**Background**

A brand that sells toys online wants a police robot for children: an upright, friendly figure with a head, two arms and two legs, worked by remote control. It ships in a gift carton. Returns in this trade come mostly from toys that arrive broken, fall over or no longer hold a charge.

**Goals**

- Obey the brand's existing infrared handset (940 nm, 38 kHz carrier), and react to a hand held in front of the robot.
- Travel both ways and turn on smooth indoor floors, at 0.15 m/s or more. The legs should be seen to stride, and the robot must stay upright.
- Strike poses and hold them: head turned at least 40° each way, arms raised at least 130° forward.
- Play sounds and light its eyes.
- Play for one hour on a charge, from a 5 V USB supply through the Micro-B cable that the brand already packs.
- Let a parent change a worn-out battery with an ordinary screwdriver.

**Constraints**

- 100,000 a year.
- Fit a clear space of 400 x 280 x 140 mm in the carton, standing with its arms down.
- Weigh no more than 850 g.
- Withstand a child's push of 20 N: down on a toe, forward or sideways on a leg at ankle height, and inward at the end of an arm. Withstand a ten-second pull of 70 N, up on the head or down on a hand.
- Meet EN 71-1 and IEC 62115.
- The maker is a toy moulder with a hand assembly line. Its tools should open in one straight line, with moving side cores only where a piece can't work without them. Joints must need no adjustment at the bench.

---

**Looking as if it walks**

The carton and the mass limit set the figure: I draw it 350 mm tall, 247 wide over the forearms and 118 deep over the feet. The hard part is a visible stride that never topples.

Real steps lose at once. The legs stand 40 mm either side of the middle and a foot is 60 mm wide, so on one foot the weight would lie 10 mm outside the sole. Shifting it needs more motors and a balance sensor. Stiff legs on wheels would be safe but only glide. So the feet stay on the floor, on wheels, and the legs swing above them.

To keep sole and body level, each leg is a parallelogram. Hip and ankle are 129 mm apart, and an acetal link of the same length runs 15 mm behind them. A level rocker above the hips stands in both thighs, so one leg goes back as the other advances. At ±10° a foot moves 129 x sin 10° = 22 mm each way. Slowing the feet in turn makes the walk; running both alike makes the glide. With the slower foot standing, the body would make only half a foot's speed, so the controller keeps that foot rolling at three quarters of full speed.

The robot's weight tries to spread the legs. A spring in each shin pulls the link's lower pin upward: 0.9 mm wire, 6 mm across, 23 coils, about 2.1 N/mm. Two springs at a 15 mm lever resist with 2 x 2.1 x 15² = 950 N mm per radian. Even the whole 0.74 kg on 129 mm legs asks only 7.3 x 129 = 940. The margin is thin, but the feet's own weight doesn't load the legs. The springs also take up play and keep the knee straight. The knee yields 8° backward under a hand.

Both legs hang on one steel shaft through the pelvis. A sideways 20 N at the ankle bends it with 20 x 129 = 2,580 N mm. At 5 mm diameter that is 210 MPa; at 4 mm it would be 410, too much for plain drawn wire. A forward push rests on the knee's stop: 20 x 67 / 8.3 = 161 N on a lug face of 4.4 x 1.7 mm, or 22 MPa in ABS. That is among the most heavily loaded plastic in the robot.

**A drive inside each foot**

One motor in the body would need a drive through three moving joints, and couldn't steer. I put a size 130 brushed motor across each foot, where its mass also sits low.

At about 9,000 rpm and with a 24 mm wheel, two spur stages of 4.5 and 3.4 would give over 0.7 m/s and little torque. Three stages give 36/8 x 34/10 x 34/10 = 52:1. I count on 160 rpm under load, which is 0.2 m/s, with 0.02 N m at each wheel. That is 0.34 W out of 1.1 W drawn.

Turning is the test. The rear wheels, 67 mm behind the driven ones, must slide sideways under about half the weight. In bare acetal, at a friction of 0.2, this asks 0.2 x 3.6 x 67 / 80 x 12 = 7 N mm of each driven wheel. With rubber at 0.8 it would be 29, more than the steady 20. So only the front wheels wear TPE tyres, and the idlers have a crowned tread. Turning opens the legs too, which sets the tyres 22 mm either side of one line. Their scrub adds up to 0.8 x 3.6 x 22 / 80 x 12 = 10 N mm.

The driver limits each motor to 0.6 A, which caps the wheel at 0.045 N m. On the last gear's 8.5 mm pitch radius that is 5.3 N, over teeth 3.8 mm wide. Acetal and nylon gears alternate, so that no two gears of the same plastic mesh. A standing motor is left open, so a pushed robot rolls.

**Poses that hold**

Motors in head and arms would add mass, and a child forces such joints anyway. They are posed by hand instead, and slip when knocked.

A raised arm weighs about 70 g, centred some 70 mm out, and so asks 0.05 N m. The forward swing carries this whenever an arm is held out in front, so it gets a positive click: a peg with 24 teeth, against an acetal leaf of 5 x 1.6 mm on a 28 mm span. Lifted 0.9 mm over a tooth, the leaf pushes with 9 N. On flanks of about 45° with friction, that holds roughly 0.15 N m. The sideways spread squeezes an O-ring on each cheek. Neck, elbows and wrists are flanged spools trapped in the next shell, each with an O-ring squeezed by a fifth. Plain plastic friction would need tight bores, and would fade as they wear.

The 70 N pull on a hand acts about 45 mm outside the torso's bearing for the peg. The hollow 12 mm acetal peg then sees 70 x 45.5 / 124 = 26 MPa.

**Shells, power and senses**

At this volume the shells are moulded in ABS with walls of 1.5 to 2 mm. I split each so that its tool opens straight. Pelvis and legs part left from right, because their pivots run that way and can be cored. Head, torso and arms part front from back, with half bores on the seam. Only the shoulder peg needs slides, for the journal and hexagon between its toothed wheel and flange. The shells' screws enter from the back, from the inner side of the legs or, at the pelvis, behind the right thigh. Visor, infrared windows and toe domes are polycarbonate.

Both motors running without pause draw 0.6 A, which alone would empty a 600 mAh cell in an hour. Sound at the speaker's full 0.5 W adds about 0.16 A, and I allow lamps and controller 0.08 A, so 0.84 A in all. The cell is therefore a 1000 mAh lithium polymer pouch, 10 mm thick, in the back. Its cover has two M2.5 screws, which clips keep with the cover, and the cell unplugs on a flying lead. Charging at 0.28 A takes about four hours. Two infrared emitters and a 38 kHz receiver look out through three chest windows. A black holder presses the windows home and keeps the emitters' light out of the receiver, which also hears the handset.

Each motor's pair of wires runs through waist, hip and knee, with slack at the joints. The holes beside the hip shaft are 8.4 mm wide, so that a plug passes. The charging lead has a plug of its own kind at each end, so its 5 V can't reach another circuit.

**Putting it together**

The gear cases are built first, then closed into the feet; thigh and shin close round link, spring and wires. The pelvis closes round the hip plate and rocker, both shafts are pressed in, and the legs slide on. Arms are built from the hand up, each shell trapping the last joint. Everything is laid in the torso front. The back is held 60 mm away while the leads are plugged in, then takes six screws. For service the same screws open it again, once the cemented flank inserts are prised off, which may spoil them; the cell needs only its cover removed.

**Against the brief**

- Carton: met, at 350 x 247 x 118 mm of 400 x 280 x 140 with the legs level; at full stride they reach 163, so the tray must keep them level.
- Mass: estimated at about 0.74 kg of the 0.85 allowed; the pieces are still to be summed.
- Speed: 0.2 m/s calculated for the glide; to be tested. For the walk (0.2 + 0.15) / 2 = 0.175 m/s is calculated, where a standing foot would leave 0.1 m/s at most. Each stride takes four times as long for it, and the walk's speed and look are both to be tested. Below some 3.2 V at the motors the walk misses 0.15 m/s: the voltage late in a charge has to be worked out, and the slower foot sped up to suit. Turning takes 17 of the steady 20 N mm; to be tested.
- Stride and staying upright: both feet stay down and the springs outweigh the load; to be tested, as that margin is small. A soft spring could use it up, so the weight above the ankles must be summed first, and coils left out if need be. Tipping at a sudden reversal isn't worked out yet.
- Poses: range met, with 45° at the neck for 40° and 150° at the shoulder for 130°. The O-rings' hold is to be tested.
- Handset, hand sensing, sound and eyes: provided for; the controller's program is still to be written, and range and loudness are to be tested.
- One hour's play: 1000 / 840 = 1.2 hours calculated, with motors and sound running without pause; to be tested. The price is a deeper bay and a longer charge.
- Battery change: met, with two cross-head screws and a plug. USB charging: provided for; to be tested.
- Pushes and pulls: the stresses above look bearable against yields of about 40 MPa in ABS, 60 in acetal and 300 in drawn steel, but the hips' stops, screws and cemented seams are in the path too. Toe, neck and the stops of the arm's spread still need their sums; all to be tested.
- EN 71-1 and IEC 62115: to be tested.
- Maker's limits: met, with slides in one tool and no joint to adjust. Mould cavities and line time for 100,000 a year are yet to be planned.

I accept some weak spots. The soles clear the floor by 2 mm and the gear cases by 1.6, so carpet is out. Moves are timed, not measured, so the robot drifts off line. Five two-pole sockets on the main board are alike and only their places tell them apart; the final function test has to catch a swap.

design.py (build123d, millimetres) builds the pieces and their assembly, and ends with product, the parts list, where each made piece names the folder of its shop programs. Its other words: bodies: what moves as one, the first standing still; joins: how the copies of a body hold; joints: a tree, each at 0 in the pose drawn; stops: copies that meet at the end of a range; loops: pins that close a linkage; couples: gears, screws, belts and cables; rolls: how it runs on the floor; springs: their two ends; cables: drawn only; order: each copy with the way it comes from, and how far; show: about six seconds of the product at work; along: threaded on before the wire is fixed; bends: pressed aside as the other moves; yearly: how many are made in a year; spec: the ratings, loads, sizes and flows of such a product; drives: what moves each axis; tools: tool points with their payload. Part 1 of 3:

FILE: design.py
"""Police toy robot: moulded shells on a wheeled parallelogram walk, with head and arms posed by hand.

Paired pieces are drawn for the robot's left side (+x). Each link's sizes count from its own joint.
"""
import cmath
import math
from functools import cache

from build123d import *


FRONT, BACK, INNER, OUTER, DOWN, UP = (0, -1, 0), (0, 1, 0), (-1, 0, 0), (1, 0, 0), (0, 0, -1), (0, 0, 1)

# ---- Moulding practice
WALL, THIN, RIB, FINE = 2.0, 1.5, 1.6, 1.2
DRAFT, CORE_DRAFT, LEAD_IN = 1.0, 0.6, 0.3
PLAY, BOND, RUN = 0.1, 0.05, 0.2  # a side round a trapped piece, a side in a cemented joint, and across a running fit

# ---- Thread-forming screws and their bosses
SCREW_D, SCREW_L, HEAD_D, HEAD_H = 2.3, 8, 4.4, 1.9
PILOT_D, CLEAR_D, BOSS_D, TUBE_D, WELL_D = 1.9, 2.5, 5.0, 7.6, 4.8
NOSE, WELL_FLOOR = 1.0, 2.8  # a boss enters its tube by NOSE; the screw's head bears WELL_FLOOR from where they meet
# A shell screw is placed by (u, v, reach): its tube reaches so far past the seam that the shortened boss is cored down to the wall.

# ---- Skeleton
ANKLE_Z, KNEE_Z, HIP_Z, WAIST_Z, NECK_Z = 30, 97, 159, 196, 283
LEG_X, LINK_Y, ROCKER_Z, ROCKER_ARM = 40, 15, 15, 29
SWING_Z, SHOULDER_X, SHOULDER_Z = 272, 76, 269
ELBOW_X, ELBOW_Z, ELBOW_TILT, WRIST_X, WRIST_Z = 97, 228, 12, 100, 168
NECK_TURN, SWING, SPREAD, TWIST, STRIDE, KNEE_BEND = 45, (-30, 150), 45, 90, 10, 8

# ---- Skins: runs of rows (z, x0, x1, y0, y1, fullness), with a crease from run to run
HEAD = [[(z, -w, w, -f, b, 2.2) for z, w, f, b in (
    (0.3, 11.5, 15, 11.5), (2.3, 14.2, 19.5, 13.8), (5, 16.7, 22.5, 16.5), (9, 19.1, 24.7, 19.5), (18, 22.6, 27, 24.5),
    (26, 24.4, 28, 27), (37, 25.6, 28, 28.5), (44.5, 25.7, 26.6, 28), (51, 23.8, 23.8, 25.5), (56.5, 20.2, 19.8, 21.5),
    (62, 14.2, 14, 15.4), (65.3, 7.6, 7.6, 8.2), (66.6, 1.6, 1.6, 1.6))]]
TORSO = [[(z, -w, w, -f, b, n) for z, w, f, b, n in run] for run in (
    [(0, 36.3, 25, 25, 3), (5, 36.8, 25.7, 25.7, 3), (13, 38.4, 27.3, 27.3, 3), (27, 42.5, 29.7, 29.7, 3),
     (38, 47.2, 31, 31, 3), (50, 52.8, 31.5, 31.5, 3.1), (57, 54.4, 31.4, 31.4, 3.2), (64, 54.5, 31, 31, 3.4)],
    [(64, 54.5, 31, 31, 3.4), (74, 54.5, 27, 29.5, 3.8), (82, 54.5, 21.5, 27, 4), (88, 54.3, 16.5, 23, 4.2), (90.5, 53.8, 14, 20, 4.2)],
    [(90.5, 53.8, 14, 20, 4.2), (92.3, 52, 11, 17, 4.2)])]
PELVIS = [[(z, -w, w, -d, d, n) for z, w, d, n in run] for run in (
    [(-14.7, 19.5, 11, 4), (-13.2, 22.2, 15.5, 4.2), (-9, 23.6, 20.3, 4.5), (0, 23.7, 23.3, 4.5), (11, 23.9, 24.5, 4.2),
     (17, 25.3, 25.2, 3.8), (21.3, 29.5, 26, 3.4), (24, 35.5, 27, 3.1), (26.7, 40.2, 28.3, 3)],
    [(26.7, 40.2, 28.3, 3), (33.5, 41.5, 29.6, 3)],
    [(33.5, 41.5, 29.6, 3), (37, 38.7, 27, 3)])]
UPPER_ARM = [[(0.3, -15.6, 15.6, -14.3, 14.3, 2), (6, -17.2, 17.3, -14.2, 14.2, 2), (13, -19.5, 16.8, -13.6, 13.6, 2.1),  # along the elbow's axis
              (20, -21.2, 13.5, -12.4, 12.4, 2.3), (26, -22.3, 7.3, -11.8, 11.8, 2.5), (31, -22.6, -1, -11.3, 11.3, 2.5)]]
FOREARM = [[(0, -17.8, 17.8, -16.4, 16.4, 2.7), (6, -18.4, 18.8, -17.1, 17.1, 2.7)],
           [(6, -18.4, 18.8, -17.1, 17.1, 2.7), (7.2, -17.9, 18.4, -16.5, 16.5, 2.7)],
           [(7.2, -17.9, 18.4, -16.5, 16.5, 2.7), (20, -21.3, 20.5, -18.8, 18.8, 2.7), (34, -26, 22.7, -21, 21, 2.7),
            (44, -27.4, 23.7, -21.7, 21.7, 2.7), (51, -26.4, 23, -21.3, 21.3, 2.7), (57.2, -23.8, 21, -19.8, 19.8, 2.7)],
           [(57.2, -23.8, 21, -19.8, 19.8, 2.7), (60.4, -20.6, 16.5, -17, 17, 2.5)]]
THIGH = [[(-65.5, -18.6, 18.6, -18.5, 23, 4.4), (-64.3, -19.7, 19.7, -19.7, 26.5, 4.4)],
         [(-64.3, -19.7, 19.7, -19.7, 26.5, 4.4), (-39, -19.9, 18.5, -20.6, 24.9, 3.9), (-21.5, -20, 17.1, -21.7, 23.8, 3.4)],
         [(-21.5, -20, 17.1, -21.7, 23.8, 3.4), (-16, -15.8, 16.7, -22.1, 23.5, 3.2)],
         [(-16, -15.8, 16.7, -22.1, 23.5, 3.2), (0, -15.7, 15.5, -22.7, 22.7, 3), (10, -15.5, 14, -20.5, 20.5, 2.7), (14, -14.7, 12.6, -18, 18, 2.5),
          (18, -12.8, 10.4, -14.2, 14.2, 2.4), (21, -9.6, 7.2, -9.3, 9.3, 2.3), (22.4, -5.6, 4, -4.8, 4.8, 2.1), (22.9, -1.6, 1.6, -1.6, 1.6, 2)]]
SHIN = [[(z, -w, w, -f, b, n) for z, w, f, b, n in run] for run in (
    [(-78, 26.5, 21, 24, 3.5), (-64, 26.7, 21.3, 25.5, 3.4), (-52, 26.7, 22.3, 27, 2.9), (-42, 26, 24.1, 28, 2.6),
     (-31, 25, 25.5, 28, 2.5), (-18, 22.9, 24.4, 27.4, 2.8), (-11, 21.2, 23, 26.7, 3.3)],
    [(-11, 21.2, 23, 26.7, 3.3), (-7, 19.6, 20, 25.7, 3.8)])]
FOOT = [[(2, -26.5, 26.5, -61, 46, 3.8), (5.3, -29.5, 29.5, -67.3, 49.5, 3.8)],  # from the floor
        [(5.3, -29.5, 29.5, -67.3, 49.5, 3.8), (14.3, -30, 30, -68, 50, 3.8)],
        [(14.3, -30, 30, -68, 50, 3.8), (18, -27, 27, -64.5, 47, 3.8)]]
DOME = [[(z, -w, w, -f, b, n) for z, w, f, b, n in (
    (-4, 24.9, 27, 12.4, 2.4), (7, 23.9, 25.4, 10.4, 2.5), (15, 21.5, 22, 7.4, 2.5), (22, 17.3, 17, 4.7, 2.4),
    (27, 11.8, 11.2, 3, 2.3), (29.7, 5.6, 5.6, 2.2, 2.1), (30.5, 1.8, 1.8, 1.7, 2))]]
HEEL = [[(9, -23.5, 23.5, -8, 47, 2.7), (17, -21, 21, -4, 46, 2.6), (23, -17.3, 17.3, 1, 43.3, 2.5), (27, -11.5, 11.5, 11, 38.5, 2.3), (29, -3, 3, 24, 30, 2)]]
FOOT_SLOPE = 4.7  # the deck falls from toe to heel by this angle

# ---- Friction spools: radius of the neck, and its length in the housing
NECK_SPOOL, ELBOW_SPOOL, WRIST_SPOOL = (9, 3.4), (8, 3.4), (6, 3.4)
FLANGE_W, FLANGE_T, LUG_W, LUG_T, STOP_RIB = 2.3, 1.8, 2.6, 5, 2.4
CORD, GROOVE_W, GROOVE_H = 1, 1.4, 0.8  # friction O-rings are squeezed by a fifth: greased on the spools, dry in the shoulder

# ---- Head
VISOR = [(0, 10.7), (3.3, 10.7), (5.5, 7.8, 1), (12.5, 11.1), (17.2, 12.4, 3), (19.8, 20, 12), (20.7, 29), (19, 29.4), (17.7, 35.9, 2), (0, 36.4)]
CHEEK_LAND = [(16.4, 12.9), (21, 12.9), (25, 28.6), (19.5, 28.6)]  # a land in place of a feather edge
# The crest's rows: z, half widths at foot and ridge, ridge's reach
CREST = [(31.5, 3.6, 2.4, 29.1), (37.5, 7.1, 4.8, 30.2), (44.5, 7.9, 5.5, 29), (51.5, 8.5, 6, 25.8), (55.5, 7.6, 5.4, 22.8), (59, 6.2, 4.6, 19.2)]
CREST_PEGS, CHIN_PEG, PEG_D = [(0, 43), (0, 52)], (0, 5.4), 2.6
CHIN = [(0, 2.2), (4, 2.3, 0.8), (2.7, 8.7, 0.8), (0, 8.8)]
BROW_VENTS = [[(12, 47.2), (17.8, 50), (17.8, 51.5), (12, 48.7)], [(12.3, 43.5), (19.3, 46.5), (19.3, 48), (12.3, 45)]]
BROW, BROW_H = [(8.6, 34.5), (16.5, 33.5), (18, 30.4), (22, 30.4), (21.8, 37, 3), (19.5, 39.6, 3), (8.6, 40)], 0.6
CREST_DIMPLE = (1.7, 56)
EAR_X, EAR_Z, EAR_TILT = 25.9, 34.3, 4
HEAD_SCREWS = [(-13, 50, 3), (13, 50, 3)]
EYE_BOARD, EYE_Y, EYE_Z, EYE_SCREWS = (30, 24), 14, 32, [(-10.5, 40.7), (10.5, 40.7)]
CAP_R, CAP_H, SEAT_R, SEAT_H = 10.2, 3.6, 8.3, 0.9
COLLAR, COLLAR_ARC, COLLAR_KEY = [(14, 0), (22.5, 0), (19.6, 5.7), (18.5, 5.7)], 124, (6, 0.8)

# ---- Torso
DECK = NECK_Z - WAIST_Z
VALLEY = [(0, DECK), (23, DECK), (24.8, 85), (28, 85), (28.2, 90.3), (32, 94.5), (32, 100), (0, 100)]
BREAST = [(0, 1.4), (19, 1.4), (19.6, 12, 60), (21.5, 24, 30), (26.5, 36.5, 30), (41.3, 55.7), (36, 64), (42, 71, 12), (45, 79), (35, 79.5), (35, 87.5),
          (29.3, 87.5), (29.3, 79.5), (21, 80), (0, 69)]
NECK_BAND = [(0, 72), (22.6, 83.2), (18.5, 85.2), (0, 76)]
CHEVRON = [(0, 2.8), (13.8, 8.2), (14.8, 11.6), (0, 6.2)]
FLANK_LINES = [[(26, 12), (27.3, 12), (27.8, 21, 30), (32.2, 33, 30), (41.1, 44), (40.1, 44.8), (31, 33.5, 30), (26.5, 21.2, 30)],
               [(30.2, 13), (31.5, 13), (32.1, 21, 20), (35.4, 29, 20), (41.4, 38), (40.3, 38.7), (34.2, 29.5, 20), (30.8, 21.2, 20)]]
BREAST_H, LINE_W, LINE_DEPTH = 0.8, 1.1, 0.45
COLLAR_LINE, SHOULDER_LINE, FLANK_TICK = [(27.2, 64.8), (31.2, 69.8), (33.8, 74.5), (34.4, 78)], [(44, 80.6), (44, 87), (36.6, 87)], [(32.6, 16.8), (35, 16.8)]
WINDOW_LINE = [(x, 26.4 - x * x / 100) for x in (-12.5, -6, 0, 6, 12.5)]
FLANK = [(0, 8), (10, 11, 5), (17.5, 23, 12), (10, 35, 5), (0, 38.5)]
FLANK_H, FLANK_PEGS = 1.1, (16, 30)
RING_Z, RING_D, RING_SEAT, RING_HOLE, EMBLEM_D = 45, 26, 32.8, 17, 13
WINDOW_Z, WINDOWS, WINDOW_SEAT, WINDOW_L, WINDOW_RIM = 18.6, [(-14.5, 10.3), (0, 12), (14.5, 10.3)], 25.2, 5, 1
TORSO_SCREWS = [(s * x, z, reach) for x, z, reach in ((26, 7.4, 5), (42, 54, 8), (32.2, 83.5, 0)) for s in (-1, 1)]
SENSOR_BOARD, SENSOR_Y, SENSOR_Z, SENSOR_SCREWS = (40, 39), 15.4, 31.5, [(-13, 32), (13, 32)]
WAIST_NECK, WAIST_FLANGE = (15, 10), 2.5  # half sizes of the pelvis's spool
PACK, PACK_Y = [(0, 11), (32, 11, 5), (33.5, 70, 8), (26, 80, 6), (0, 80)], 34.5  # the back
BAY, BAY_Z, BAY_FLOOR, COVER = (43, 26), 29.5, 21.5, (58, 30.5, 1.6)
COVER_SCREWS = [(s * 25.4, BAY_Z) for s in (-1, 1)]
COVER_EAR, NUT_Y = (6.6, 9), 27  # the sunk screws' seats, and the face that their nuts bear on
CAPTIVE_D, CAPTIVE_PITCH, CAPTIVE_NECK, CAPTIVE_NECK_L, CAPTIVE_HOLE, NUT_FLATS, NUT_H = 2.5, 0.45, 1.9, 5, 2.8, 5, 2  # M2.5
CLIP_D, CLIP_T = 4.5, 0.5  # DIN 6799
PLUG_WELL, PLUG_WELL_Y, CELL_WAY = (40, 9), 15.5, (14.5, BAY_Z, 8.6, 5.4)  # under the cell, for its plug; the window for that plug's lead
CELL_PLUG, CELL_PLUG_X = (16, 5, 8), -3  # JST PH in-line pair
CELL, FOAM, FOAM_R = (42, 25, 10), (30, 18, 2), 3  # 102540 pouch cell with its protection board
SPEAKER_D, SPEAKER_H, SPEAKER_TAG, SPEAKER_Z = 28, 5.5, 10.5, 60.5
PORT_BOARD, PORT_T, PORT_X, PORT_SCREWS = (58, 15), 1.6, 24.5, [(s * 17.6, SPEAKER_Z) for s in (-1, 1)]
SWITCH, SWITCH_H, SWITCH_KNOB, SWITCH_THROW, SWITCH_PITCH, SWITCH_HOLE = (6.7, 12.7), 6.4, 3.9, 2.2, 4.7, 1.7  # SS-12D10
SOCKET, SOCKET_H, SOCKET_LEGS, SOCKET_HOLE, PLUG_ROOM = (2.9, 8), 5, 7.15, 1.35, (8.8, 11)  # USB Micro-B, whose plug is 8.5 x 10.6 at most
MAIN_BOARD, MAIN_Y, MAIN_Z, BOARD_T, BOARD_HOLE = (58, 42), 12.5, 56, 1.2, 2.7
PLUG_PITCH = 2  # JST PH; the charging lead has a four-pole plug, so that its 5 V fit no other socket
PLUGS = {"eyes": (0, 16.5, 2, 0), "speaker": (13, 16.5, 2, 0), "switch": (-24, 4.5, 2, 90), "charge": (24, 6.5, 4, 90),  # place, poles, angle
         "right motor": (-22, -16.5, 2, 0), "sensor": (-7.5, -16.5, 6, 0), "cell": (11, -16.5, 3, 0), "left motor": (22, -16.5, 2, 0)}
CHARGE_PITCH, CHARGE_PLUG_H = 1.5, 5.6  # JST ZH, mated: the charging lead's keyed plug on the port board, whose socket takes no other lead
SENSOR_PADS, EYE_PADS, PORT_PADS = (0, 6, 6, 0), (0, -8, 2, 0), {"switch": (-11, 0, 2, 90), "charge": (11, 0, 2, 90, CHARGE_PITCH)}
MAIN_SCREWS, MAIN_POSTS = [(-24, 72), (24, 49.5)], [(24, 72), (-25.5, 46), (3.3, 39.5)]

# ---- Shoulder peg, by distance from the robot's middle, and its click
PEG_R, PEG_TIP, PEG_FIN, PEG_WHEEL, PEG_NECK, PEG_HEX, PEG_FLANGE, PEG_END = 6, 38, 40.4, 46.7, 50.3, 55, 59.3, 61.2
HEX_FLATS, FIN_T = 16, 6
CLICKS, CLICK_R, CLICK_DEPTH, CLICK_PRELOAD = 24, 10.5, 0.6, 0.3
LEAF, LEAF_SPAN, LEAF_R, LEAF_TIP, LEAF_RAMP = (5, 34, 1.6), 28, 11.3, (1, 2), (5, 2.3)

# ---- Arm
DRUM_R, DISC_R, HOOD_R, HOOD_AT, HOOD_HEM, SHOULDER_FLAT = 23.4, 17.3, 26.5, (-1.3, -4), -7, -20.8
ARM_CHEEK, JOURNAL_D, ARM_SHROUD, ARM_STOP = 12.8, 14, 18.5, (12.5, -62, -37, 3)  # stop lug: radius, two angles, width
SHOULDER_SCREWS = [(0, 0, 4), (-10.5, 12.5, 0)]
ACCENT, ACCENT_WEB, ACCENT_W = (36, 124), (46, 100), 6.5
ARM_PINS = [(14, -27), (-6.5, -8)]
FOREARM_SCREWS = [(-1, 15, 0), (-2, 44, 4)]
FOREARM_CHANNEL = [(-7.5, 9), (-2.5, 9), (-2.5, 30), (6, 31), (6, 44), (-4, 44), (-4, 54), (-7.5, 53.3), (-7.5, 45), (-10.5, 44), (-10.5, 31), (-7.5, 30)]
PALM = [(-9.8, -0.6, 1), (-9.8, -8.6, 2), (-1.7, -16.2, 4), (1.9, -25.3, 2), (12, -24, 2), (13.5, -0.6, 1)]
HAND_BACK = [(0.5, -0.9, 1), (5, -19.5, 1), (12, -23, 2), (16.9, -20.7, 2), (16.8, -10, 25), (14.6, -0.9, 2)]
THUMB = [([(-19.8, -1.8, 3.6), (-19.8, -9.3, 3.6), (-5.5, -9.3, 1), (-5.5, -1.8, 1)], 6.2),
         ([(-15.8, -8, 1), (-18.4, -14, 3), (-17.8, -23.5, 1), (-10.2, -23, 1), (-7.4, -8, 1)], 4.8),
         ([(-14.3, -19.3, 1.5), (-18.6, -25.6, 1.5), (-9.8, -33.4, 2), (-5, -31, 2), (-2.9, -26.3, 2), (-6.7, -21.7, 2)], 5.7)]
KNUCKLE, KNUCKLE_R, THUMB_KNUCKLE, HAND_Y = (10, -20.2), 5.3, (-16, -5.5), 13
HAND_PINS = [(-1.5, -8), (-11.2, -27.2)]
FINGER = [(3.4, 3.4, 3.3), (-3.4, 3.4, 3.3), (-3.4, -4, 1), (-5.9, -10.2, 4), (-8.7, -13.2, 4), (-15.3, -14.3, 3), (-17.3, -15.4, 2), (-28, -15, 2.2),
          (-28, -19.7, 2.2), (-16, -20.8, 4), (-4.5, -16.6, 6), (3, -6.6, 3)]  # from the knuckle
FINGER_JOINTS, FINGER_T, FINGER_PITCH, FINGER_PIN = [(-3, -11.2, 3.2), (-16.2, -17.8, 2.2)], 4.4, 5.5, 2.9

# ---- Pelvis and leg
BADGE = [(0, 0.3), (9.4, 1.6, 2), (13, 20.5, 1), (17, 23, 2), (18, 28.4, 1), (0, 28.8)]
BADGE_H, BADGE_PEGS = 1.1, (6, 16)
GROIN = [(17.5, 0.5), (22, 13), (27.5, 25.6), (45, 25.6), (45, 0.5)]  # the step beside the front panel
PELVIS_SCREWS, WIRE_WAY, WIRE_WAY_D = [(-13, 13, 6), (13, 13, 6)], (-10.5, 2), 8.4  # a two-pole plug passes
PIN_D, PIN_CHAMFER, HUB_D, PIN_PRESS, SHAFT_PRESS = 3, 0.3, 7, 0.03, 0.05
HIP_D, HIP_HUB, SHAFT_SEAT, RETAINER_D = 5, 9.5, (18, 22), 11.5  # both shafts, for a hand's push on ankle or toe
HIP_SHAFT, LINK_SHAFT, KNEE_PIN, ANKLE_PIN, LINK_PIN = 118, 90, 46, 56, 40  # lengths
HIP_PLATE, HIP_PLATE_T = (30, -5.5, 19.5), 3  # width, front and back edge
STRAPS = [(-15, -11.5, UP), (-10.8, -6.2, DOWN), (-5.5, 5.5, UP), (6.2, 10.8, DOWN), (11.5, 15, UP)]
ROCKER_T, ROCKER_BALL, ROCKER_NECK, ROCKER_PIVOT, ROCKER_HUB, ROCKER_POST, ROCKER_WINDOW = 4, 6, 3.8, 6, 16, 10.6, (12, 5)
LINK_BAR, LINK_FLANGE, LINK_EYE, LINK_WAY = (8, 7), 1.8, (7.4, 4.5), (10, 23.8)  # the way: from y to y through the knee
SLEEVE_D, SLEEVE, FUNNEL = 8.4, (13, 5), 1.4  # the link's upper eye, and how far it reaches inward and outward
SPRING_X, SPRING_SPAN, SPRING_D, SPRING_WIRE, SPRING_COILS, HOOK_ROOM = 8, 32, 6, 0.9, 23, 1.6
HOOK_D, HOOK_REACH = SPRING_D - SPRING_WIRE, (PIN_D + SPRING_WIRE) / 2  # to the middle of the wire
SPRING_ENDS = (-HOOK_REACH, SPRING_SPAN + HOOK_REACH)  # from the link pin: one hook passes under it, the other over the shin's post
SPRING_FREE, SPRING_FITTED = SPRING_COILS * SPRING_WIRE + 2 * HOOK_D, SPRING_SPAN + 2 * HOOK_REACH
HIP_SEAT, HIP_TILT, HIP_WASHER_X = 17.9, 5, 16.3
THIGH_SCREWS, SHIN_SCREWS = [(2, -28, 0), (2, -50, 0)], [(-17, -31, 2), (1, -19, 6), (1, -50, 9)]
KNEE_X, KNEE_EAR, KNEE_SEAT, TONGUE_X, ANKLE_X, ANKLE_SEAT = 20.2, 13.8, 23.4, 8, 24.2, 29.7
KNEE_STOP, KNEE_STOP_H = (8.3, 45, 70, 4.4), 1.7  # radius, two angles, width
SHIN_HEM = [(-32, -58), (-14.5, -60, 4), (-10.5, -75, 5), (10.5, -75, 5), (16, -58, 4), (32, -54), (32, -90), (-32, -90)]
SHIN_PANELS = [[(-12, -19, 2), (-12.4, -27, 1), (12.4, -27, 1), (12, -19, 2)],
               [(-12.5, -29.5, 1), (-13, -42, 4), (0, -46, 6), (13, -42, 4), (12.5, -29.5, 1)]]
SHIN_BARS = [(-21.7, -15.7, 8.4, 8.4), (-30.3, -24.3, 8.4, 8.4), (-44.7, -33.3, 5.3, 7.8)]  # from z, to z, half widths there

# ---- Foot
DOME_Y, DOME_Z = -35.5, 21
INSTEP, INSTEP_X = [(-36, 12), (-36, 28.8), (-22, 29, 6), (-12, 31, 8), (-5, 36.5, 5), (21, 36.5, 5), (23.5, 27, 6), (31.5, 12)], 21.9
ANKLE_STOP = (-22.4, 33.9, 2, 6)  # a fin behind the dome, which the shin's hem meets: y, top, thickness, half width
FOOT_SCREWS, FOOT_HUB = [(-60, 12, 4), (16, 21, 4)], (-29, 12)

# ---- Foot drive, by distance from the foot's middle
WHEEL_D, WHEEL_W, TYRE_T, DRIVE_Y, IDLE_D, IDLE_WEB, IDLE_Y = 24, 8, 2, -33, 20, 0.9, 34
MODULE, SHIFT, BACKLASH = 0.5, 0.35, 0.1
STAGES = [(10, 34, 19), (10, 34, 1), (8, 36, 1)]  # from the axle back to the motor: pinion, wheel, rise of the line of centres
AXLE_D, AXLE_PLAY, PRESS, IDLE_AXLE, GEAR_PIN = 2, 0.12, 0.04, 48, 13
AXLE_JOURNAL, AXLE_COLLAR = 3, (4.6, 11, 12)  # the collar: diameter, from, to
CASE_FLOOR, CASE_RIM, CASE_WALL, LID_T = 7.5, 17.3, 1.1, 2.2
GEAR_X, GEAR_W = (8, 12.2, 14.8), (3.8, 2.2, 2.2)  # where each wheel's teeth begin, and their width
GATE_R, DIMPLE_D, DIMPLE_H = 5, 3.4, 0.6  # each gear's gate lies in a dimple, so that its scar stays under the running face
MOTOR, TAG_Z, TAG_AT, TAG_H = (20, 15, 25), 3.8, 2.5, 1.5  # size 130: two solder tags stand on one flat of its end cap
CASE_SCREWS, LID_PEGS = [(-41.7, 20.7), (9.7, 11.5)], [(-27, 9.5), (2, 9.5)]


# ================================================================ Shapes that many pieces use
def slope(degrees):
    return math.tan(math.radians(degrees))


def polar(r, degrees, about=(0, 0)):
    return about[0] + r * math.cos(math.radians(degrees)), about[1] + r * math.sin(math.radians(degrees))


def spot(side, u, v, h=0):
    """The point at u, v across the direction side, and h along it."""
    x, y, z = side
    return Vector(h * x, u, v) if x else Vector(u, h * y, v) if y else Vector(u, v, h * z)


def both(right):
    """The whole of a symmetric outline whose right half begins and ends on the middle."""
    whole = right + [(-u, *rest) for u, *rest in right[-2:0:-1]]
    return [c for k, c in enumerate(whole) if c[0] or c[1] != whole[k - 1][1]]


def oblong(u, v, wide, high, r=0):
    return [(u + a * wide / 2, v + b * high / 2, r) for a, b in ((-1, -1), (1, -1), (1, 1), (-1, 1))]


def stroke(points):
    """The outline of a groove that runs through the points."""
    line = [complex(*p) for p in points]
    ways = [(b - a) / abs(b - a) for a, b in zip(line, line[1:])]
    across = [1j * LINE_W * (a + b) / abs(a + b) ** 2 for a, b in zip([ways[0], *ways], [*ways, ways[-1]])]
    rim = [p + n for p, n in zip(line, across)] + [p - n for p, n in zip(line, across)][::-1]
    return [(p.real, p.imag) for p in rim]


def hexagon(flats, at=(0, 0)):
    return [polar(flats / 2 / math.cos(math.pi / 6), 60 * k + 30, at) for k in range(6)]


def outline(corners, place, inset=0):
    """Edges through corners (u, v) or (u, v, radius), moved inward by inset; place(u, v) sets them in space."""
    points = [complex(*c[:2]) for c in corners]
    ways = [(b - a) / abs(b - a) for a, b in zip(points, points[1:] + points[:1])]
    turns = [cmath.phase(way / ways[k - 1]) for k, way in enumerate(ways)]
    sense = math.copysign(1, sum(turns))
    inward = [1j * way * cmath.rect(1, -turn / 2) for way, turn in zip(ways, turns)]
    points = [p + sense * n * inset / math.cos(turn / 2) for p, n, turn in zip(points, inward, turns)]
    reaches = [max(c[2] - inset * math.copysign(1, sense * turn), 0.2) * abs(math.tan(turn / 2)) if any(c[2:]) else 0 for c, turn in zip(corners, turns)]
    room = [0.97 * abs(p - points[k - 1]) / max(reaches[k] + reaches[k - 1], 1e-9) for k, p in enumerate(points)]  # two radii share an edge
    bends = []
    for k, p in enumerate(points):
        reach = reaches[k] * min(1, room[k], room[(k + 1) % len(points)])
        bends.append([place(q.real, q.imag) for q in (p - ways[k - 1] * reach, p + inward[k] * reach * math.tan(turns[k] / 4), p + ways[k] * reach)])
    edges = []
    for reach, bend, following in zip(reaches, bends, bends[1:] + bends[:1]):
        if reach:
            edges.append(Edge.make_three_point_arc(*bend))
        edges.append(Edge.make_line(bend[2], following[0]))
    return edges


def pad(side, corners, start, end, inset=0, edge=0, draft=DRAFT):
    """The outline drawn along side from start to end, narrowing by its draft, with a bevel of edge at the end."""
    bevel = end - math.copysign(edge, end - start)
    taper = abs(bevel - start) * slope(draft)
    levels = [(start, 0), (bevel, taper)] + [(end, taper + edge)] * bool(edge)
    rims = [outline(corners, lambda u, v: spot(side, u, v, h), inset + more) for h, more in levels]
    walls = [Face(Wire.make_polygon([a @ 0, a @ 1, b @ 1, b @ 0])) if a.geom_type == GeomType.LINE else Face.make_surface_from_curves(a, b)
             for low, high in zip(rims, rims[1:]) for a, b in zip(low, high)]
    return Solid(Shell([Face(Wire(rims[0])), *walls, Face(Wire(rims[-1]))]))


def turned(side, at, profile, inset=0):
    """The profile (radius, height) revolved about the axis along side through at."""
    section = Face(Wire(outline(profile, lambda r, h: spot(side, at[0] + r, at[1], h), inset)))
    return Solid.revolve(section, 360, Axis(spot(side, *at), side))


def rod(side, at, start, end, d, draft=CORE_DRAFT):
    """A round of diameter d at start, narrowing by its draft toward end; a negative draft widens it."""
    return turned(side, at, [(0, start), (d / 2, start), (d / 2 - abs(end - start) * slope(draft), end), (0, end)])


def bore(side, at, floor, mouth, d):
    """A cored hole of diameter d at its floor, opening by its draft toward the lead-in at its mouth."""
    lead, r = math.copysign(LEAD_IN, mouth - floor), d / 2 + abs(mouth - floor) * slope(CORE_DRAFT)
    return turned(side, at, [(0, floor), (d / 2, floor), (r, mouth - lead), (r + 1.5 * LEAD_IN, mouth + lead / 2), (0, mouth + lead / 2)])


def seat(side, at, start, end, d):
    """A parallel hole for a pressed pin, with a lead-in at each end."""
    r, flare = d / 2, 1.5 * LEAD_IN
    return turned(side, at, [(0, start - LEAD_IN / 2), (r + flare, start - LEAD_IN / 2), (r, start + LEAD_IN),
                             (r, end - LEAD_IN), (r + flare, end + LEAD_IN / 2), (0, end + LEAD_IN / 2)])


def funnel(side, at, throat, mouth, d):
    """A long lead-in to a hole of diameter d, which opens from throat to mouth."""
    beyond = mouth + (mouth - throat) / 2
    return turned(side, at, [(0, throat), (d / 2 - PLAY, throat), (d / 2 - PLAY + abs(beyond - throat) * slope(38), beyond), (0, beyond)])


def blind_seat(side, at, floor, mouth, d):
    """A parallel hole for a pressed pin, which stops on its floor."""
    return turned(side, at, [(0, floor), (d / 2, floor), (d / 2, mouth - math.copysign(LEAD_IN, mouth - floor)),
                             (d / 2 + 1.5 * LEAD_IN, past := mouth + math.copysign(LEAD_IN / 2, mouth - floor)), (0, past)])


def peg(side, at, root, tip, d):
    """A short parallel pin with a lead-in at its tip."""
    lead = math.copysign(LEAD_IN, tip - root)
    return turned(side, at, [(0, root), (d / 2, root), (d / 2, tip - lead), (d / 2 - LEAD_IN, tip), (0, tip)])


def arc_slot(side, r, first, last, d, start, end):
    """The room that a pin of diameter d sweeps at radius r from one angle to another, widening toward end."""
    def rim(h, half):
        at = lambda radius, angle: spot(side, *polar(radius, angle), h)
        cap = lambda angle, way: spot(side, *polar(half, angle + way, polar(r, angle)), h)
        mean = (first + last) / 2
        return Wire([Edge.make_three_point_arc(*points) for points in (
            (at(r + half, first), at(r + half, mean), at(r + half, last)), (at(r + half, last), cap(last, 90), at(r - half, last)),
            (at(r - half, last), at(r - half, mean), at(r - half, first)), (at(r - half, first), cap(first, -90), at(r + half, first)))])
    return Solid.make_loft([rim(start, d / 2), rim(end, d / 2 + abs(end - start) * slope(CORE_DRAFT))], ruled=True)


def stop_slot(side, r, first, last, d, start, end):
    """The slot for a stop of width d: free at its flanks, and meeting the stop at its ends."""
    early = math.degrees((RUN - 0.03) / r)
    return arc_slot(side, r, first + early, last - early, d + 2 * RUN, start, end)


def on_side(side, shape):
    """What lies on that side of the seam."""
    return shape.split(Plane((0, 0, 0), z_dir=side))


def blend(run, count):
    """Rows at even steps on curves that pass through the given rows and never overshoot them."""
    steps = [math.hypot(b[0] - a[0], max(abs(v - u) for u, v in zip(a[1:5], b[1:5]))) for a, b in zip(run, run[1:])]
    rates = [[(v - u) / h for u, v in zip(a, b)] for a, b, h in zip(run, run[1:], steps)]
    slopes = [rates[0], *([2 * p * q / (p + q) if p * q > 0 else 0 for p, q in zip(a, b)] for a, b in zip(rates, rates[1:])), rates[-1]]
    rows = []
    for i in range(count):
        s, k = i * sum(steps) / (count - 1), 0
        while k < len(steps) - 1 and s > steps[k]:
            s, k = s - steps[k], k + 1
        t, h = s / steps[k], steps[k]
        rows.append([(1 + 2 * t) * (1 - t) ** 2 * a + t * (1 - t) ** 2 * h * p + t * t * (3 - 2 * t) * b + t * t * (t - 1) * h * q
                     for a, b, p, q in zip(run[k], run[k + 1], slopes[k], slopes[k + 1])])
    return rows


def sections(skin, inset):
    """The rows of each run, ready to loft, moved inward by inset square to the skin."""
    runs = [blend(run, 2 if len(run) == 2 else 2 * len(run)) for run in skin]
    low, high = skin[0][0][0], skin[-1][-1][0]
    fine = [blend(run, 20 * len(run)) for run in skin]

    def size(z, i, way):
        pairs = [(complex(a[0], way * a[i]), complex(b[0], way * b[i])) for run in fine for a, b in zip(run, run[1:])]
        line = [p - 1j * inset * (b - a) / abs(b - a) for a, b in pairs for p in (a, b)]
        line = [line[0] - 9, *line, line[-1] + 9]
        found = [a.imag + (b - a).imag * (z - a.real) / (b - a).real for a, b in zip(line, line[1:]) if a.real <= z < b.real]
        return way * (min if inset > 0 else max)(found)

    def moved(row):
        z = low + inset + (row[0] - low) * (high - low - 2 * inset) / (high - low)
        return [z, size(z, 1, -1), size(z, 2, 1), size(z, 3, -1), size(z, 4, 1), row[5]]
    return [[moved(row) if inset else row for row in run] for run in runs]


def contours(skin, side, inset=0, slant=0, draft=1.5 * DRAFT):
    """Run by run, the curves of a skin on that side of its seam, drafted toward that side; slant tilts its top along the seam."""
    runs = sections(skin, inset)
    low, high = runs[0][0][0], runs[-1][-1][0]

    def curve(z, x0, x1, y0, y1, n):
        (u0, u1), depth = ((y0, y1), x1 if side == OUTER else -x0) if side[0] else ((x0, x1), y1 if side == BACK else -y0)
        up, lean, step = (z - low) / (high - low), depth * slope(draft), math.pi / 16

        def at(across, out):
            u = (u0 + u1) / 2 + across * ((u1 - u0) / 2 - lean * out)
            return spot(side, u, z + up * u * slope(slant) - (2 * up - 1) * depth * out * slope(draft * 0.5), depth * out)
        rays = [(math.cos(k * step), math.sin(k * step) * (k < 16)) for k in range(17)]
        points = [at(*(t / (abs(c) ** n + s ** n) ** (1 / n) for t in (c, s))) for c, s in rays]
        return Edge.make_spline(points, [at(1, step) - at(1, 0), at(-1, 0) - at(-1, step)], parameters=list(range(17)), scale=False)
    return [[curve(*row) for row in run] for run in runs]


def chord(curve):
    return Edge.make_line(curve @ 0, curve @ 1)


def half(skin, side, inset=0, **form):
    """The solid on one side of a skin's seam."""
    curves = contours(skin, side, inset, **form)
    faces = [Shell.make_loft([Wire(c) for c in run], ruled=len(run) == 2).face() for run in curves]
    ends = [curves[0][0], curves[-1][-1]]
    seam = [e for face in faces for e in face.edges() if abs((e @ 0.5).dot(Vector(side))) < 1e-4]
    return Solid(Shell([*faces, *(Face(Wire([c, chord(c)])) for c in ends), Face(Wire(seam + [chord(c) for c in ends]))]))


def whole(skin, sides, inset=0, **form):
    """The solid on both sides of a skin's seam."""
    runs = [list(zip(*halves)) for halves in zip(*(contours(skin, side, inset, **form) for side in sides))]
    faces = [face for run in runs for face in Shell.make_loft([Wire(pair) for pair in run], ruled=len(run) == 2).faces()]
    return Solid(Shell([*faces, *(Face(Wire([c, chord(c)])) for c in (*runs[0][0], *runs[-1][-1]))]))


def die(skin, side, corners, low, high, bevel):
    """A punch along side that follows a skin: its outline draws in by bevel between low and high above the skin."""
    def rim(above, inset, level=None):
        rows = [row for run in sections(skin, -above) for row in blend(run, 150)]

        def lifted(p):
            _, x0, x1, y0, y1, n = min(rows, key=lambda row: abs(row[0] - p.Y))
            depth = (y1 if side == BACK else -y0) * max(1 - abs((2 * p.X - x0 - x1) / (x1 - x0)) ** n, 0.05) ** (1 / n)
            return spot(side, p.X, p.Y, depth if level is None else level)
        return [Edge.make_spline([lifted(edge @ (k / 3)) for k in range(4)], parameters=range(4)) for edge in outline(corners, Vector, inset)]
    rims = [rim(low, -bevel / 3, 2), rim(low, -bevel / 3), rim(high, 2 * bevel / 3), rim(high, 2 * bevel / 3, 45)]
    walls = [Face.make_surface_from_curves(a, b) for low, high in zip(rims, rims[1:]) for a, b in zip(low, high)]
    return Solid(Shell([Face(Wire(rims[0])), *walls, Face(Wire(rims[-1]))]))


def raised(skin, side, outlines, height):
    """Plates with bevelled edges that stand on a skin."""
    return common(half(skin, side, -height), *(die(skin, side, corners, -0.4, height + 0.4, 1.1) for corners in outlines))


def sunk(skin, side, outlines, depth, plate=0, **form):
    """What is cut from a skin, or from a plate of that height on it, for grooves and panels with bevelled edges."""
    floor = half(skin, side, depth - plate, **form)
    return [solid for corners in outlines for solid in die(skin, side, corners, plate - depth - 0.4, plate + 0.4, -0.9).cut(floor).solids()]


def pair(*shapes):
    return [copy for shape in shapes for copy in (shape, shape.mirror(Plane.YZ))]


def flipped(corners):
    return [(-u, *rest) for u, *rest in corners]


def common(shape, *windows):
    """What lies of shape within any of the windows."""
    return [solid for window in windows for solid in (shape & window).solids()]


def cut(*tools):
    add(tools, mode=Mode.SUBTRACT)


def depth_at(room, side, at):
    """How far the room reaches along side."""
    return max(p.dot(Vector(side)) for p, _ in room.find_intersection_points(Axis(spot(side, at[0] + 0.1, at[1] + 0.1), side)))


def hollow(side, room, ribs=(), bosses=(), wells=()):
    """Cores a half shell out to room, leaving its ribs. bosses: pilot holes for screws; wells: their seats in the other half."""
    tubes = [rod(side, at, -reach - 1, 50, TUBE_D - RUN, -DRAFT) for *at, reach in wells]
    columns = [*tubes, *(rod(side, at, -1, 50, BOSS_D, -CORE_DRAFT) for *at, _ in bosses)]
    cut(room.cut(*columns, *ribs) if columns or ribs else room)
    for *at, reach in bosses:
        if reach:
            cut(rod(side, at, reach, -1, TUBE_D + 2 * RUN, -CORE_DRAFT))
        add(peg(side, at, reach + 0.5, reach - NOSE, BOSS_D - 2 * PLAY))
        cut(pilot(side, at, reach - NOSE, depth_at(room, side, at) - 1))
    well = [(0, -1), (BOSS_D / 2, -1), (BOSS_D / 2, NOSE), (CLEAR_D / 2, NOSE), (CLEAR_D / 2, WELL_FLOOR), (WELL_D / 2, WELL_FLOOR),
            (WELL_D / 2 + 50 * slope(CORE_DRAFT), 50), (0, 50)]
    for tube, (*at, reach) in zip(tubes, wells):
        if reach:
            add(common(tube, rod(side, at, 0.5, -reach, 2 * TUBE_D, 0)))
        cut(turned(side, at, [(r, h - reach) for r, h in well]))


def pilot(side, at, mouth, floor):
    """A screw's pilot hole with its lead-in, no deeper than a core pin can stand."""
    deep = min(abs(floor - mouth), 9 * PILOT_D)
    return bore(side, at, mouth + math.copysign(deep, floor - mouth), mouth, PILOT_D - 2 * deep * slope(CORE_DRAFT))


def spool(side, r, length, root):
    """Half of a flanged spool that hangs from z = root through a housing whose face is z = 0, with its stop lug toward +x."""
    top, bottom, rim = -length - PLAY, -length - PLAY - FLANGE_T, r + FLANGE_W
    body = turned(UP, (0, 0), [(0, root), (r, root), (r, top), (rim, top - 0.1), (rim, bottom + 0.1), (r - THIN, bottom), (0, bottom)])
    lug = pad(side, [(r, bottom + 0.2), (rim + LUG_W, bottom + 0.2), (rim + LUG_W, top - 0.2), (r, top - 0.2)], 0, LUG_T / 2, draft=0)
    return on_side(side, body).fuse(lug)


def spool_bore(r, length, root):
    return rod(UP, (0, 0), -length - 2 * FLANGE_T, root, 2 * (r - THIN), 0)


def socket_ribs(side, r, length, turn):
    """A spool's bearing collar under the face z = 0, and the rib that meets its lug after turn degrees."""
    collar = pad(side, [(-r - RIB, -1), (-r - RIB, -length), (r + RIB, -length), (r + RIB, -1)], 0, 40, draft=-CORE_DRAFT)
    near, far = (polar(LUG_T / 2, turn + 90, polar(r + FLANGE_W + more, turn)) for more in (0.4, LUG_W + 0.4))
    plan = [(near[0] - STOP_RIB, near[1] + 0.2 + polar(STOP_RIB, turn)[0]), near, far, (far[0] + 0.5, 50), (near[0] - STOP_RIB - 0.5, 50)]
    rib = pad(UP, [(x, y * side[1]) for x, y in plan], -length - FLANGE_T - 2, 0, draft=0)
    return [collar, *common(rib, pad(side, oblong(0, -length, 60, 2 * FLANGE_T + 0.6), 0, 45, draft=-CORE_DRAFT))]


def socket_bore(r, length):
    """The spool's bore, with the groove for its O-ring."""
    middle, mouth, floor = -length / 2, GROOVE_W / 2, GROOVE_W / 2 - 0.1
    return turned(UP, (0, 0), [(0, -length - 1), (r + PLAY, -length - 1), (r + PLAY, middle - mouth), (r + GROOVE_H, middle - floor),
                               (r + GROOVE_H, middle + floor), (r + PLAY, middle + mouth), (r + PLAY, 0.2), (0, 0.2)])


def cap_boss(foot, r, base, top, spigot=True):
    """A round boss along +x that rises from x = base to a cap's seat, with the spigot that centres the cap."""
    crown = [(r, top - 0.1), (SEAT_R, top), (SEAT_R - 0.2, top + SEAT_H - 0.2), (0, top + SEAT_H)] if spigot else [(r + 0.2, top - 0.4), (0, top)]
    return turned(OUTER, (0, 0), [(0, base), (foot, base), (r + 0.6, top - 1), *crown])


def mirrored(piece):
    with BuildPart() as other:
        add(piece.mirror(Plane.YZ))
    return other.part


# ================================================================ Head
EAR = Pos(0, 0, EAR_Z) * Rot(0, EAR_TILT, 0)


def head_shell(side):
    with BuildPart() as shell:
        add(half(HEAD, side))
        ear = EAR * cap_boss(CAP_R + 2.6, CAP_R + 0.3, EAR_X - 5, EAR_X - 0.3, spigot=side == FRONT)  # the back slides out from under the caps
        add([on_side(side, Rot(0, 0, turn) * ear) for turn in (0, 180)])
        add(spool(side, *NECK_SPOOL, 1.5))
        if side == FRONT:
            add(raised(HEAD, side, [BROW, flipped(BROW)], BROW_H))
            room = half(HEAD, side, WALL)
            hollow(side, room, [rod(side, at, EYE_Y, 40, BOSS_D, -CORE_DRAFT) for at in EYE_SCREWS], bosses=HEAD_SCREWS)
            cut(*(pilot(side, at, EYE_Y, EYE_Y + SCREW_L) for at in EYE_SCREWS))
            cut(pad(side, both(VISOR), 6, 32), die(HEAD, side, both(VISOR), -0.9, 0.4, -1.5))
            cut(*(rod(side, at, 12, 32, PEG_D + 2 * BOND, 0) for at in (*CREST_PEGS, CHIN_PEG)))
            cut(*pair(pad(side, CHEEK_LAND, 13, 32, draft=-DRAFT)))
            cut(*sunk(HEAD, side, [*BROW_VENTS, *map(flipped, BROW_VENTS)], LINE_DEPTH))
        else:
            hollow(side, half(HEAD, side, WALL), wells=HEAD_SCREWS)
        cut(spool_bore(*NECK_SPOOL, 4))
    return shell.part


def make_head_front():
    return head_shell(FRONT)


def make_head_back():
    return head_shell(BACK)


def make_visor():
    """A smoked lens that fills the face's window from behind; two tabs are cemented to brow and chin."""
    with BuildPart() as visor:
        add(common(half(HEAD, FRONT, 0.2), pad(FRONT, both(VISOR), 10, 32, inset=PLAY + 4 * slope(DRAFT))))
        add(common(half(HEAD, FRONT, WALL + BOND), pad(FRONT, oblong(0, 23.4, 13, 31, 1), 12, 32)))
        cut(half(HEAD, FRONT, WALL + 1.2))
    return visor.part


def make_crest():
    with BuildPart() as crest:
        rims = [Wire.make_polygon([(-foot - 0.2, 9 - y, z), (-foot, 2.2 - y, z), (-ridge, -y, z), (ridge, -y, z), (foot, 2.2 - y, z), (foot + 0.2, 9 - y, z)])
                for z, foot, ridge, y in CREST]
        add([Solid.make_loft(rims[:2], ruled=True), Solid.make_loft(rims[1:4]), Solid.make_loft(rims[3:])])
        cut(half(HEAD, FRONT, -BOND), pad(FRONT, oblong(0, 50, 30, 40), 0, 18), *pair(rod(FRONT, CREST_DIMPLE, 21.4, 26, 1.2, -3)))
        add([peg(FRONT, at, reach + 1, reach - 3.8, PEG_D) for at in CREST_PEGS for reach in [depth_at(half(HEAD, FRONT), FRONT, at)]])
    return crest.part


def make_chin_accent():
    with BuildPart() as accent:
        add(common(half(HEAD, FRONT, -1.3), pad(FRONT, both(CHIN), 19.6, 30)))
        cut(half(HEAD, FRONT, -BOND))
        add(common(half(HEAD, FRONT, -0.6), peg(FRONT, CHIN_PEG, 30, 20.3, PEG_D)))
    return accent.part


def make_cap():
    """The blue dish on ears, hips, knees and ankles."""
    with BuildPart() as cap:
        add(turned(UP, (0, 0), [(0, CAP_H - 1.3), (SEAT_R - 0.2, CAP_H - 1.8, 0.6), (SEAT_R + BOND, 0), (CAP_R, 0), (CAP_R - 0.3, CAP_H - 0.6, 1.4),
                                (CAP_R - 3.5, CAP_H - 0.4), (CAP_R - 3.9, CAP_H - 0.1), (0, CAP_H)]))
    return cap.part


def make_collar():
    with BuildPart() as collar:
        with BuildSketch(Plane.XZ.rotated((0, 0, 90 - COLLAR_ARC / 2))):
            Polygon(*COLLAR, align=None)
        revolve(axis=Axis.Z, revolution_arc=COLLAR_ARC)
        add(pad(DOWN, oblong(0, 18, COLLAR_KEY[0] - 2 * PLAY, 5), -0.5, COLLAR_KEY[1], draft=0))
    return collar.part


# ================================================================ Torso
PEG_Z = SWING_Z - WAIST_Z
LEAF_X, LEAF_Z = PEG_NECK - LEAF[0] / 2, PEG_Z - LEAF_R - LEAF[2] / 2
PACK_FLOOR = PACK_Y - WALL
PORT_Y, COVER_SEAT = PACK_FLOOR - SWITCH_H, PACK_Y - COVER[2] - HEAD_H
SPEAKER_Y, RECESS_Y = PORT_Y + SPEAKER_H, PORT_Y + SOCKET_H + 0.5


def shoulder_ribs(side):
    """The peg's two bearings and a cored socket for one end of the click leaf. The front has two cheeks that aim the leaf;
    the back has a ramp that lifts its free end into the socket as the torso closes, and two T-shaped stops for the peg's fin."""
    rib = lambda x, z, wide, high, start: pad(side, oblong(x, z, wide, high), start, 40, draft=-CORE_DRAFT)
    wide, long, thick = LEAF
    mouth, floor, (run, drop) = LEAF_SPAN / 2, LEAF_Z - thick / 2, LEAF_RAMP
    socket = rib(LEAF_X + 2, LEAF_Z + RUN, wide + 6.6, thick + 2 * RUN + 2 * THIN, mouth)
    ribs = [rib(PEG_NECK + 0.2 + 3, PEG_Z, 6, 2 * (PEG_R + RIB), 0), rib(PEG_TIP + 1.1, PEG_Z + 5, RIB, 30, -1),
            socket.cut(pad(side, oblong(LEAF_X - 1.2, LEAF_Z + RUN, 2.6, thick + RUN), mouth + 1, 30, draft=CORE_DRAFT))]
    if side == FRONT:
        ribs += [rib(LEAF_X + s * (wide / 2 + 0.3 + reach / 2), LEAF_Z, reach, high, 2) for s, reach, high in ((-1, FINE, 2.4), (1, 6, FINE))]
    else:
        ramp = [(mouth - run, floor - drop), (mouth + 0.5, floor - PLAY / 2), (40, floor - 0.3), (40, floor - drop - 1.3), (mouth - run, floor - drop - 0.8)]
        ribs.append(pad(OUTER, ramp, LEAF_X - THIN / 2, LEAF_X + THIN / 2, draft=0))
        for s in (-1, 1):
            ribs += [rib(PEG_FIN + 1.9, PEG_Z + s * 8, 6, RIB, FIN_T / 2), rib(PEG_FIN + 4.8, PEG_Z + s * 8.2, THIN, 4.6, FIN_T / 2)]
    return pair(*ribs)

def torso_skin(side, inset=0):
    return half(TORSO, side, inset).cut(pad(side, both(VALLEY), -1, 40, inset=-inset, draft=-DRAFT))


def torso_ribs(side):
    return [*(Pos(0, 0, DECK) * rib for rib in socket_ribs(side, *NECK_SPOOL, NECK_TURN)), *shoulder_ribs(side)]


def torso_openings(side):
    """Half bores on the seam for neck, pegs, flank inserts and waist, and the leaves' pockets."""
    return [Pos(0, 0, DECK) * socket_bore(*NECK_SPOOL),
            pad(side, oblong(0, 0, 2 * (WAIST_NECK[0] + PLAY), 9), -1, WAIST_NECK[1] + PLAY, draft=CORE_DRAFT),
            *pair(rod(OUTER, (0, PEG_Z), PEG_TIP - 1, 57, 2 * PEG_R + RUN, 0),
                  pad(side, oblong(LEAF_X, LEAF_Z + RUN, LEAF[0] + 2 * PLAY, LEAF[2] + 2 * RUN), LEAF[1] / 2 + PLAY, 5, draft=-CORE_DRAFT),
                  *(rod(OUTER, (0, z), 33, 50, PEG_D + 2 * BOND, 0) for z in FLANK_PEGS))]


def make_torso_front():
    with BuildPart() as shell:
        add(half(TORSO, FRONT))
        add(raised(TORSO, FRONT, [both(BREAST)], BREAST_H))
        add(raised(TORSO, FRONT, [both(CHEVRON), both(NECK_BAND)], 1.8 * BREAST_H))
        add(rod(FRONT, (0, RING_Z), RING_SEAT - 2.5, RING_SEAT, RING_D + 4.5, 12))
        lines = [*FLANK_LINES, stroke(SHOULDER_LINE), stroke(FLANK_TICK)]
        cut(*sunk(TORSO, FRONT, [*lines, *map(flipped, lines)], LINE_DEPTH))
        cut(*sunk(TORSO, FRONT, [stroke(line) for line in (COLLAR_LINE, flipped(COLLAR_LINE), WINDOW_LINE)], LINE_DEPTH, BREAST_H))
        cut(pad(FRONT, both(VALLEY), -1, 40, draft=-DRAFT))
        ribs = [*(rod(FRONT, (x, WINDOW_Z), WINDOW_SEAT, 35, d + 3.8, -DRAFT) for x, d in WINDOWS),
                *(rod(FRONT, at, SENSOR_Y + RIB, 35, BOSS_D, -CORE_DRAFT) for at in SENSOR_SCREWS)]
        hollow(FRONT, torso_skin(FRONT, WALL), torso_ribs(FRONT) + ribs, bosses=TORSO_SCREWS)
        cut(*torso_openings(FRONT), bore(FRONT, (0, RING_Z), 34, 26, RING_HOLE),
            *(rod(FRONT, (x, WINDOW_Z), *step) for x, d in WINDOWS for step in ((WINDOW_SEAT - 1, 36, d + 0.3), (WINDOW_SEAT - 3, WINDOW_SEAT, d + 2.4))),
            *(pilot(FRONT, at, SENSOR_Y + RIB, 27) for at in SENSOR_SCREWS))
    return shell.part


def make_torso_back():
    r = SPEAKER_D / 2
    with BuildPart() as shell:
        add(torso_skin(BACK))
        add(pad(BACK, both(PACK), 12, PACK_Y, edge=2, draft=2))
        room = torso_skin(BACK, WALL).fuse(pad(BACK, both(PACK), 12, PACK_FLOOR, inset=WALL, edge=1.2, draft=2))
        ribs = [pad(BACK, oblong(0, BAY_Z, BAY[0] + 2 * RIB, BAY[1] + 2 * RIB, 2.6), BAY_FLOOR - RIB, 40, draft=-DRAFT),
                pad(BACK, oblong(0, BAY_Z - 2, 70, COVER[1] + 7), PACK_Y - COVER[2] - RIB, 40, draft=-DRAFT),
                pad(BACK, oblong(0, BAY_Z, PLUG_WELL[0] + 2 * RIB, PLUG_WELL[1] + 2 * RIB, 2.6), PLUG_WELL_Y - RIB, 30, draft=-DRAFT),
                *(rod(BACK, at, BAY_FLOOR - RIB - 0.3, 40, NUT_FLATS + 3.4, -CORE_DRAFT) for at in COVER_SCREWS),
                pad(BACK, oblong(0, BAY_Z, 70, COVER_EAR[1] + 2 * RIB), COVER_SEAT - RIB, 40, draft=-DRAFT),
                turned(BACK, (0, SPEAKER_Z), [(r + 0.25, 29.6), (r + 1.7, 29.6), (r + 1.8, 34), (r - 1.3, 34), (r - 1.2, SPEAKER_Y), (r + PLAY, SPEAKER_Y)]),
                pad(BACK, oblong(PORT_X, SPEAKER_Z, PLUG_ROOM[0] + 2 * THIN, PLUG_ROOM[1] + 2 * THIN, 2.5), RECESS_Y - THIN, 40, draft=-DRAFT),
                *(rod(BACK, at, PORT_Y, 40, BOSS_D, -CORE_DRAFT) for at in PORT_SCREWS),
                *(rod(BACK, at, MAIN_Y + BOARD_T, 40, BOSS_D, -CORE_DRAFT) for at in MAIN_SCREWS),
                *(rod(BACK, at, MAIN_Y + BOARD_T, 40, 3, -CORE_DRAFT) for at in MAIN_POSTS)]
        hollow(BACK, room, torso_ribs(BACK) + ribs, wells=TORSO_SCREWS)
        cut(*torso_openings(BACK), pad(BACK, oblong(0, DECK, COLLAR_KEY[0], 2 * COLLAR_KEY[1]), 14, 30, draft=-DRAFT))
        cut(pad(BACK, oblong(0, BAY_Z, *BAY, 1), BAY_FLOOR, 40, draft=-DRAFT),
            pad(BACK, oblong(0, BAY_Z, COVER[0] + 0.3, COVER[1] + 0.3, 3), PACK_Y - COVER[2], 40, draft=-DRAFT),
            pad(BACK, oblong(0, BAY_Z, COVER[0] - 0.2, COVER_EAR[1] + 0.3), COVER_SEAT, PACK_Y - 1, draft=-DRAFT),
            pad(BACK, oblong(0, BAY_Z, *PLUG_WELL, 1), PLUG_WELL_Y, BAY_FLOOR + 1, draft=-DRAFT),
            pad(BACK, oblong(*CELL_WAY, 1), PLUG_WELL_Y - 3, PLUG_WELL_Y + 1, draft=0),
            pad(BACK, oblong(-PORT_X, SPEAKER_Z, SWITCH_KNOB + 0.6, SWITCH_KNOB + SWITCH_THROW + 0.8), 31, 36, draft=-DRAFT),
            pad(BACK, oblong(PORT_X, SPEAKER_Z, *PLUG_ROOM, 1), RECESS_Y, 36, draft=-DRAFT),
            pad(BACK, oblong(PORT_X, SPEAKER_Z, SOCKET[0] + 0.4, SOCKET[1] + 0.4), RECESS_Y + 1, RECESS_Y - 3, draft=-DRAFT),
            *(rod(BACK, at, start, COVER_SEAT + 1, d, -CORE_DRAFT) for at in COVER_SCREWS
              for start, d in ((NUT_Y - 1, CAPTIVE_HOLE), (COVER_SEAT - CLIP_T - PLAY, CLIP_D + 2 * RUN))),
            *(pad(BACK, hexagon(NUT_FLATS - SHAFT_PRESS, at), *step, draft=draft) for at in COVER_SCREWS
              for step, draft in (((NUT_Y, NUT_Y - NUT_H), 0), ((NUT_Y - NUT_H, BAY_FLOOR - RIB - 0.5), -4))),
            *(pilot(BACK, at, PORT_Y, PACK_FLOOR + 0.6) for at in PORT_SCREWS),
            *(pilot(BACK, at, MAIN_Y + BOARD_T, 30) for at in MAIN_SCREWS))
        grille = [(0, 0)] + [polar(r, 360 * k / n) for r, n in ((5, 6), (10, 12)) for k in range(n)]
        cut(*(rod(BACK, (x, SPEAKER_Z + z), 31, 36, 2.2, 0) for x, z in grille))
    return shell.part


def make_flank_insert():
    with BuildPart() as insert:
        add(common(whole(TORSO, (FRONT, BACK), -FLANK_H), pad(OUTER, both(FLANK), 30, 55)))
        cut(whole(TORSO, (FRONT, BACK), -BOND))
        pegs = [peg(OUTER, (0, z), 50, depth_at(half(TORSO, FRONT), OUTER, (-0.2, z)) - 2.6, PEG_D) for z in FLANK_PEGS]
        add(common(whole(TORSO, (FRONT, BACK), -FLANK_H / 2), *pegs))
    return insert.part


def make_chest_ring():
    r, hole = RING_D / 2, EMBLEM_D / 2 + BOND
    with BuildPart() as ring:
        add(turned(UP, (0, 0), [(hole, -1.8), (RING_HOLE / 2 - BOND, -1.8), (RING_HOLE / 2 - BOND, 0), (r, 0), (r, 1),
                                (r - 4.6, 2.8), (hole + 0.5, 2.8), (hole - 0.045, 2.3)]))
        cut(*(rod(UP, polar(r - 2.4, 60 * k + 30), 1.2, 4, 1.8, 0) for k in range(6)))
    return ring.part


def make_emblem():
    r = EMBLEM_D / 2
    with BuildPart() as emblem:
        add(turned(UP, (0, 0), [(0, 2.2), (r - 1.5, 1.8, 0.6), (r - 1.4, -3), (r + 1.3, -3), (r + 1.3, -1.8), (r, -1.8), (r - 0.05, 3.1, 1), (0, 3.7)]))
    return emblem.part


def window(d):
    """An infrared-passing cup with a bezel ring round its lens, flanged behind the chest."""
    r = d / 2
    with BuildPart() as cup:
        add(turned(UP, (0, 0), [(0, WINDOW_L - 1.4), (r - 1.3, WINDOW_L - 1.6), (r - 1.2, -WINDOW_RIM), (r + 1, -WINDOW_RIM), (r + 1, 0), (r, 0),
                                (r - 0.05, WINDOW_L, 0.5), (r - 1.4, WINDOW_L), (r - 1.8, WINDOW_L - 0.4), (0, WINDOW_L)]))
    return cup.part


def make_emitter_window():
    return window(WINDOWS[0][1])


def make_receiver_window():
    return window(WINDOWS[1][1])


def make_sensor_holder():
    """Three opaque tubes that press the windows home and keep the emitters' light from the receiver."""
    top = WINDOW_SEAT - WINDOW_RIM - SENSOR_Y
    with BuildPart() as holder:
        add(pad(FRONT, both([(0, -8), (22, -8, 7), (22, 6, 4), (17, 10), (17, 17, 3), (9, 17, 3), (8, 9, 1), (0, 9)]), 0, RIB))
        add([rod(FRONT, (x, 0), RIB, top, d + 1.7) for x, d in WINDOWS])
        cut(*(rod(FRONT, (x, 0), -1, top + 1, d - 0.9) for x, d in WINDOWS), *(rod(FRONT, (x, z - WINDOW_Z), -1, 3, CLEAR_D, 0) for x, z in SENSOR_SCREWS))
    return holder.part


def make_cell_cover():
    """Its screws lie sunk in two ears. A clip on each screw's neck keeps it with the cover."""
    with BuildPart() as cover:
        with BuildSketch(Plane.XZ):
            RectangleRounded(*COVER[:2], 3)
        extrude(amount=-COVER[2])
        add([pad(BACK, oblong(0, z, 24, 1.4, 0.6), COVER[2], COVER[2] + 0.5) for z in (-4, 0, 4)])
        add([pad(FRONT, oblong(x, 0, *COVER_EAR, 1), 0, HEAD_H) for x, _ in COVER_SCREWS])
        for x, _ in COVER_SCREWS:
            cut(rod(BACK, (x, 0), COVER[2] - HEAD_H, COVER[2] + 1, HEAD_D + RUN, -CORE_DRAFT), rod(FRONT, (x, 0), 0, HEAD_H + 1, CAPTIVE_HOLE, 0))
    return cover.part


def make_foam_pad():
    with BuildPart() as foam:
        with BuildSketch():
            RectangleRounded(*FOAM[:2], FOAM_R)
        extrude(amount=FOAM[2])
    return foam.part


def board(size, holes, thick=BOARD_T, drills=()):
    with BuildPart() as bare:
        with BuildSketch():
            RectangleRounded(*size, 2)
            for places, d in ((holes, BOARD_HOLE), *drills):
                with Locations(places):
                    Circle(d / 2, mode=Mode.SUBTRACT)
        extrude(amount=thick)
    return bare.part


MAIN_HOLES, SENSOR_HOLES, EYE_HOLES, PORT_HOLES = ([(x, z - middle) for x, z in screws] for screws, middle in (
    (MAIN_SCREWS, MAIN_Z), (SENSOR_SCREWS, SENSOR_Z), (EYE_SCREWS, EYE_Z), (PORT_SCREWS, SPEAKER_Z)))
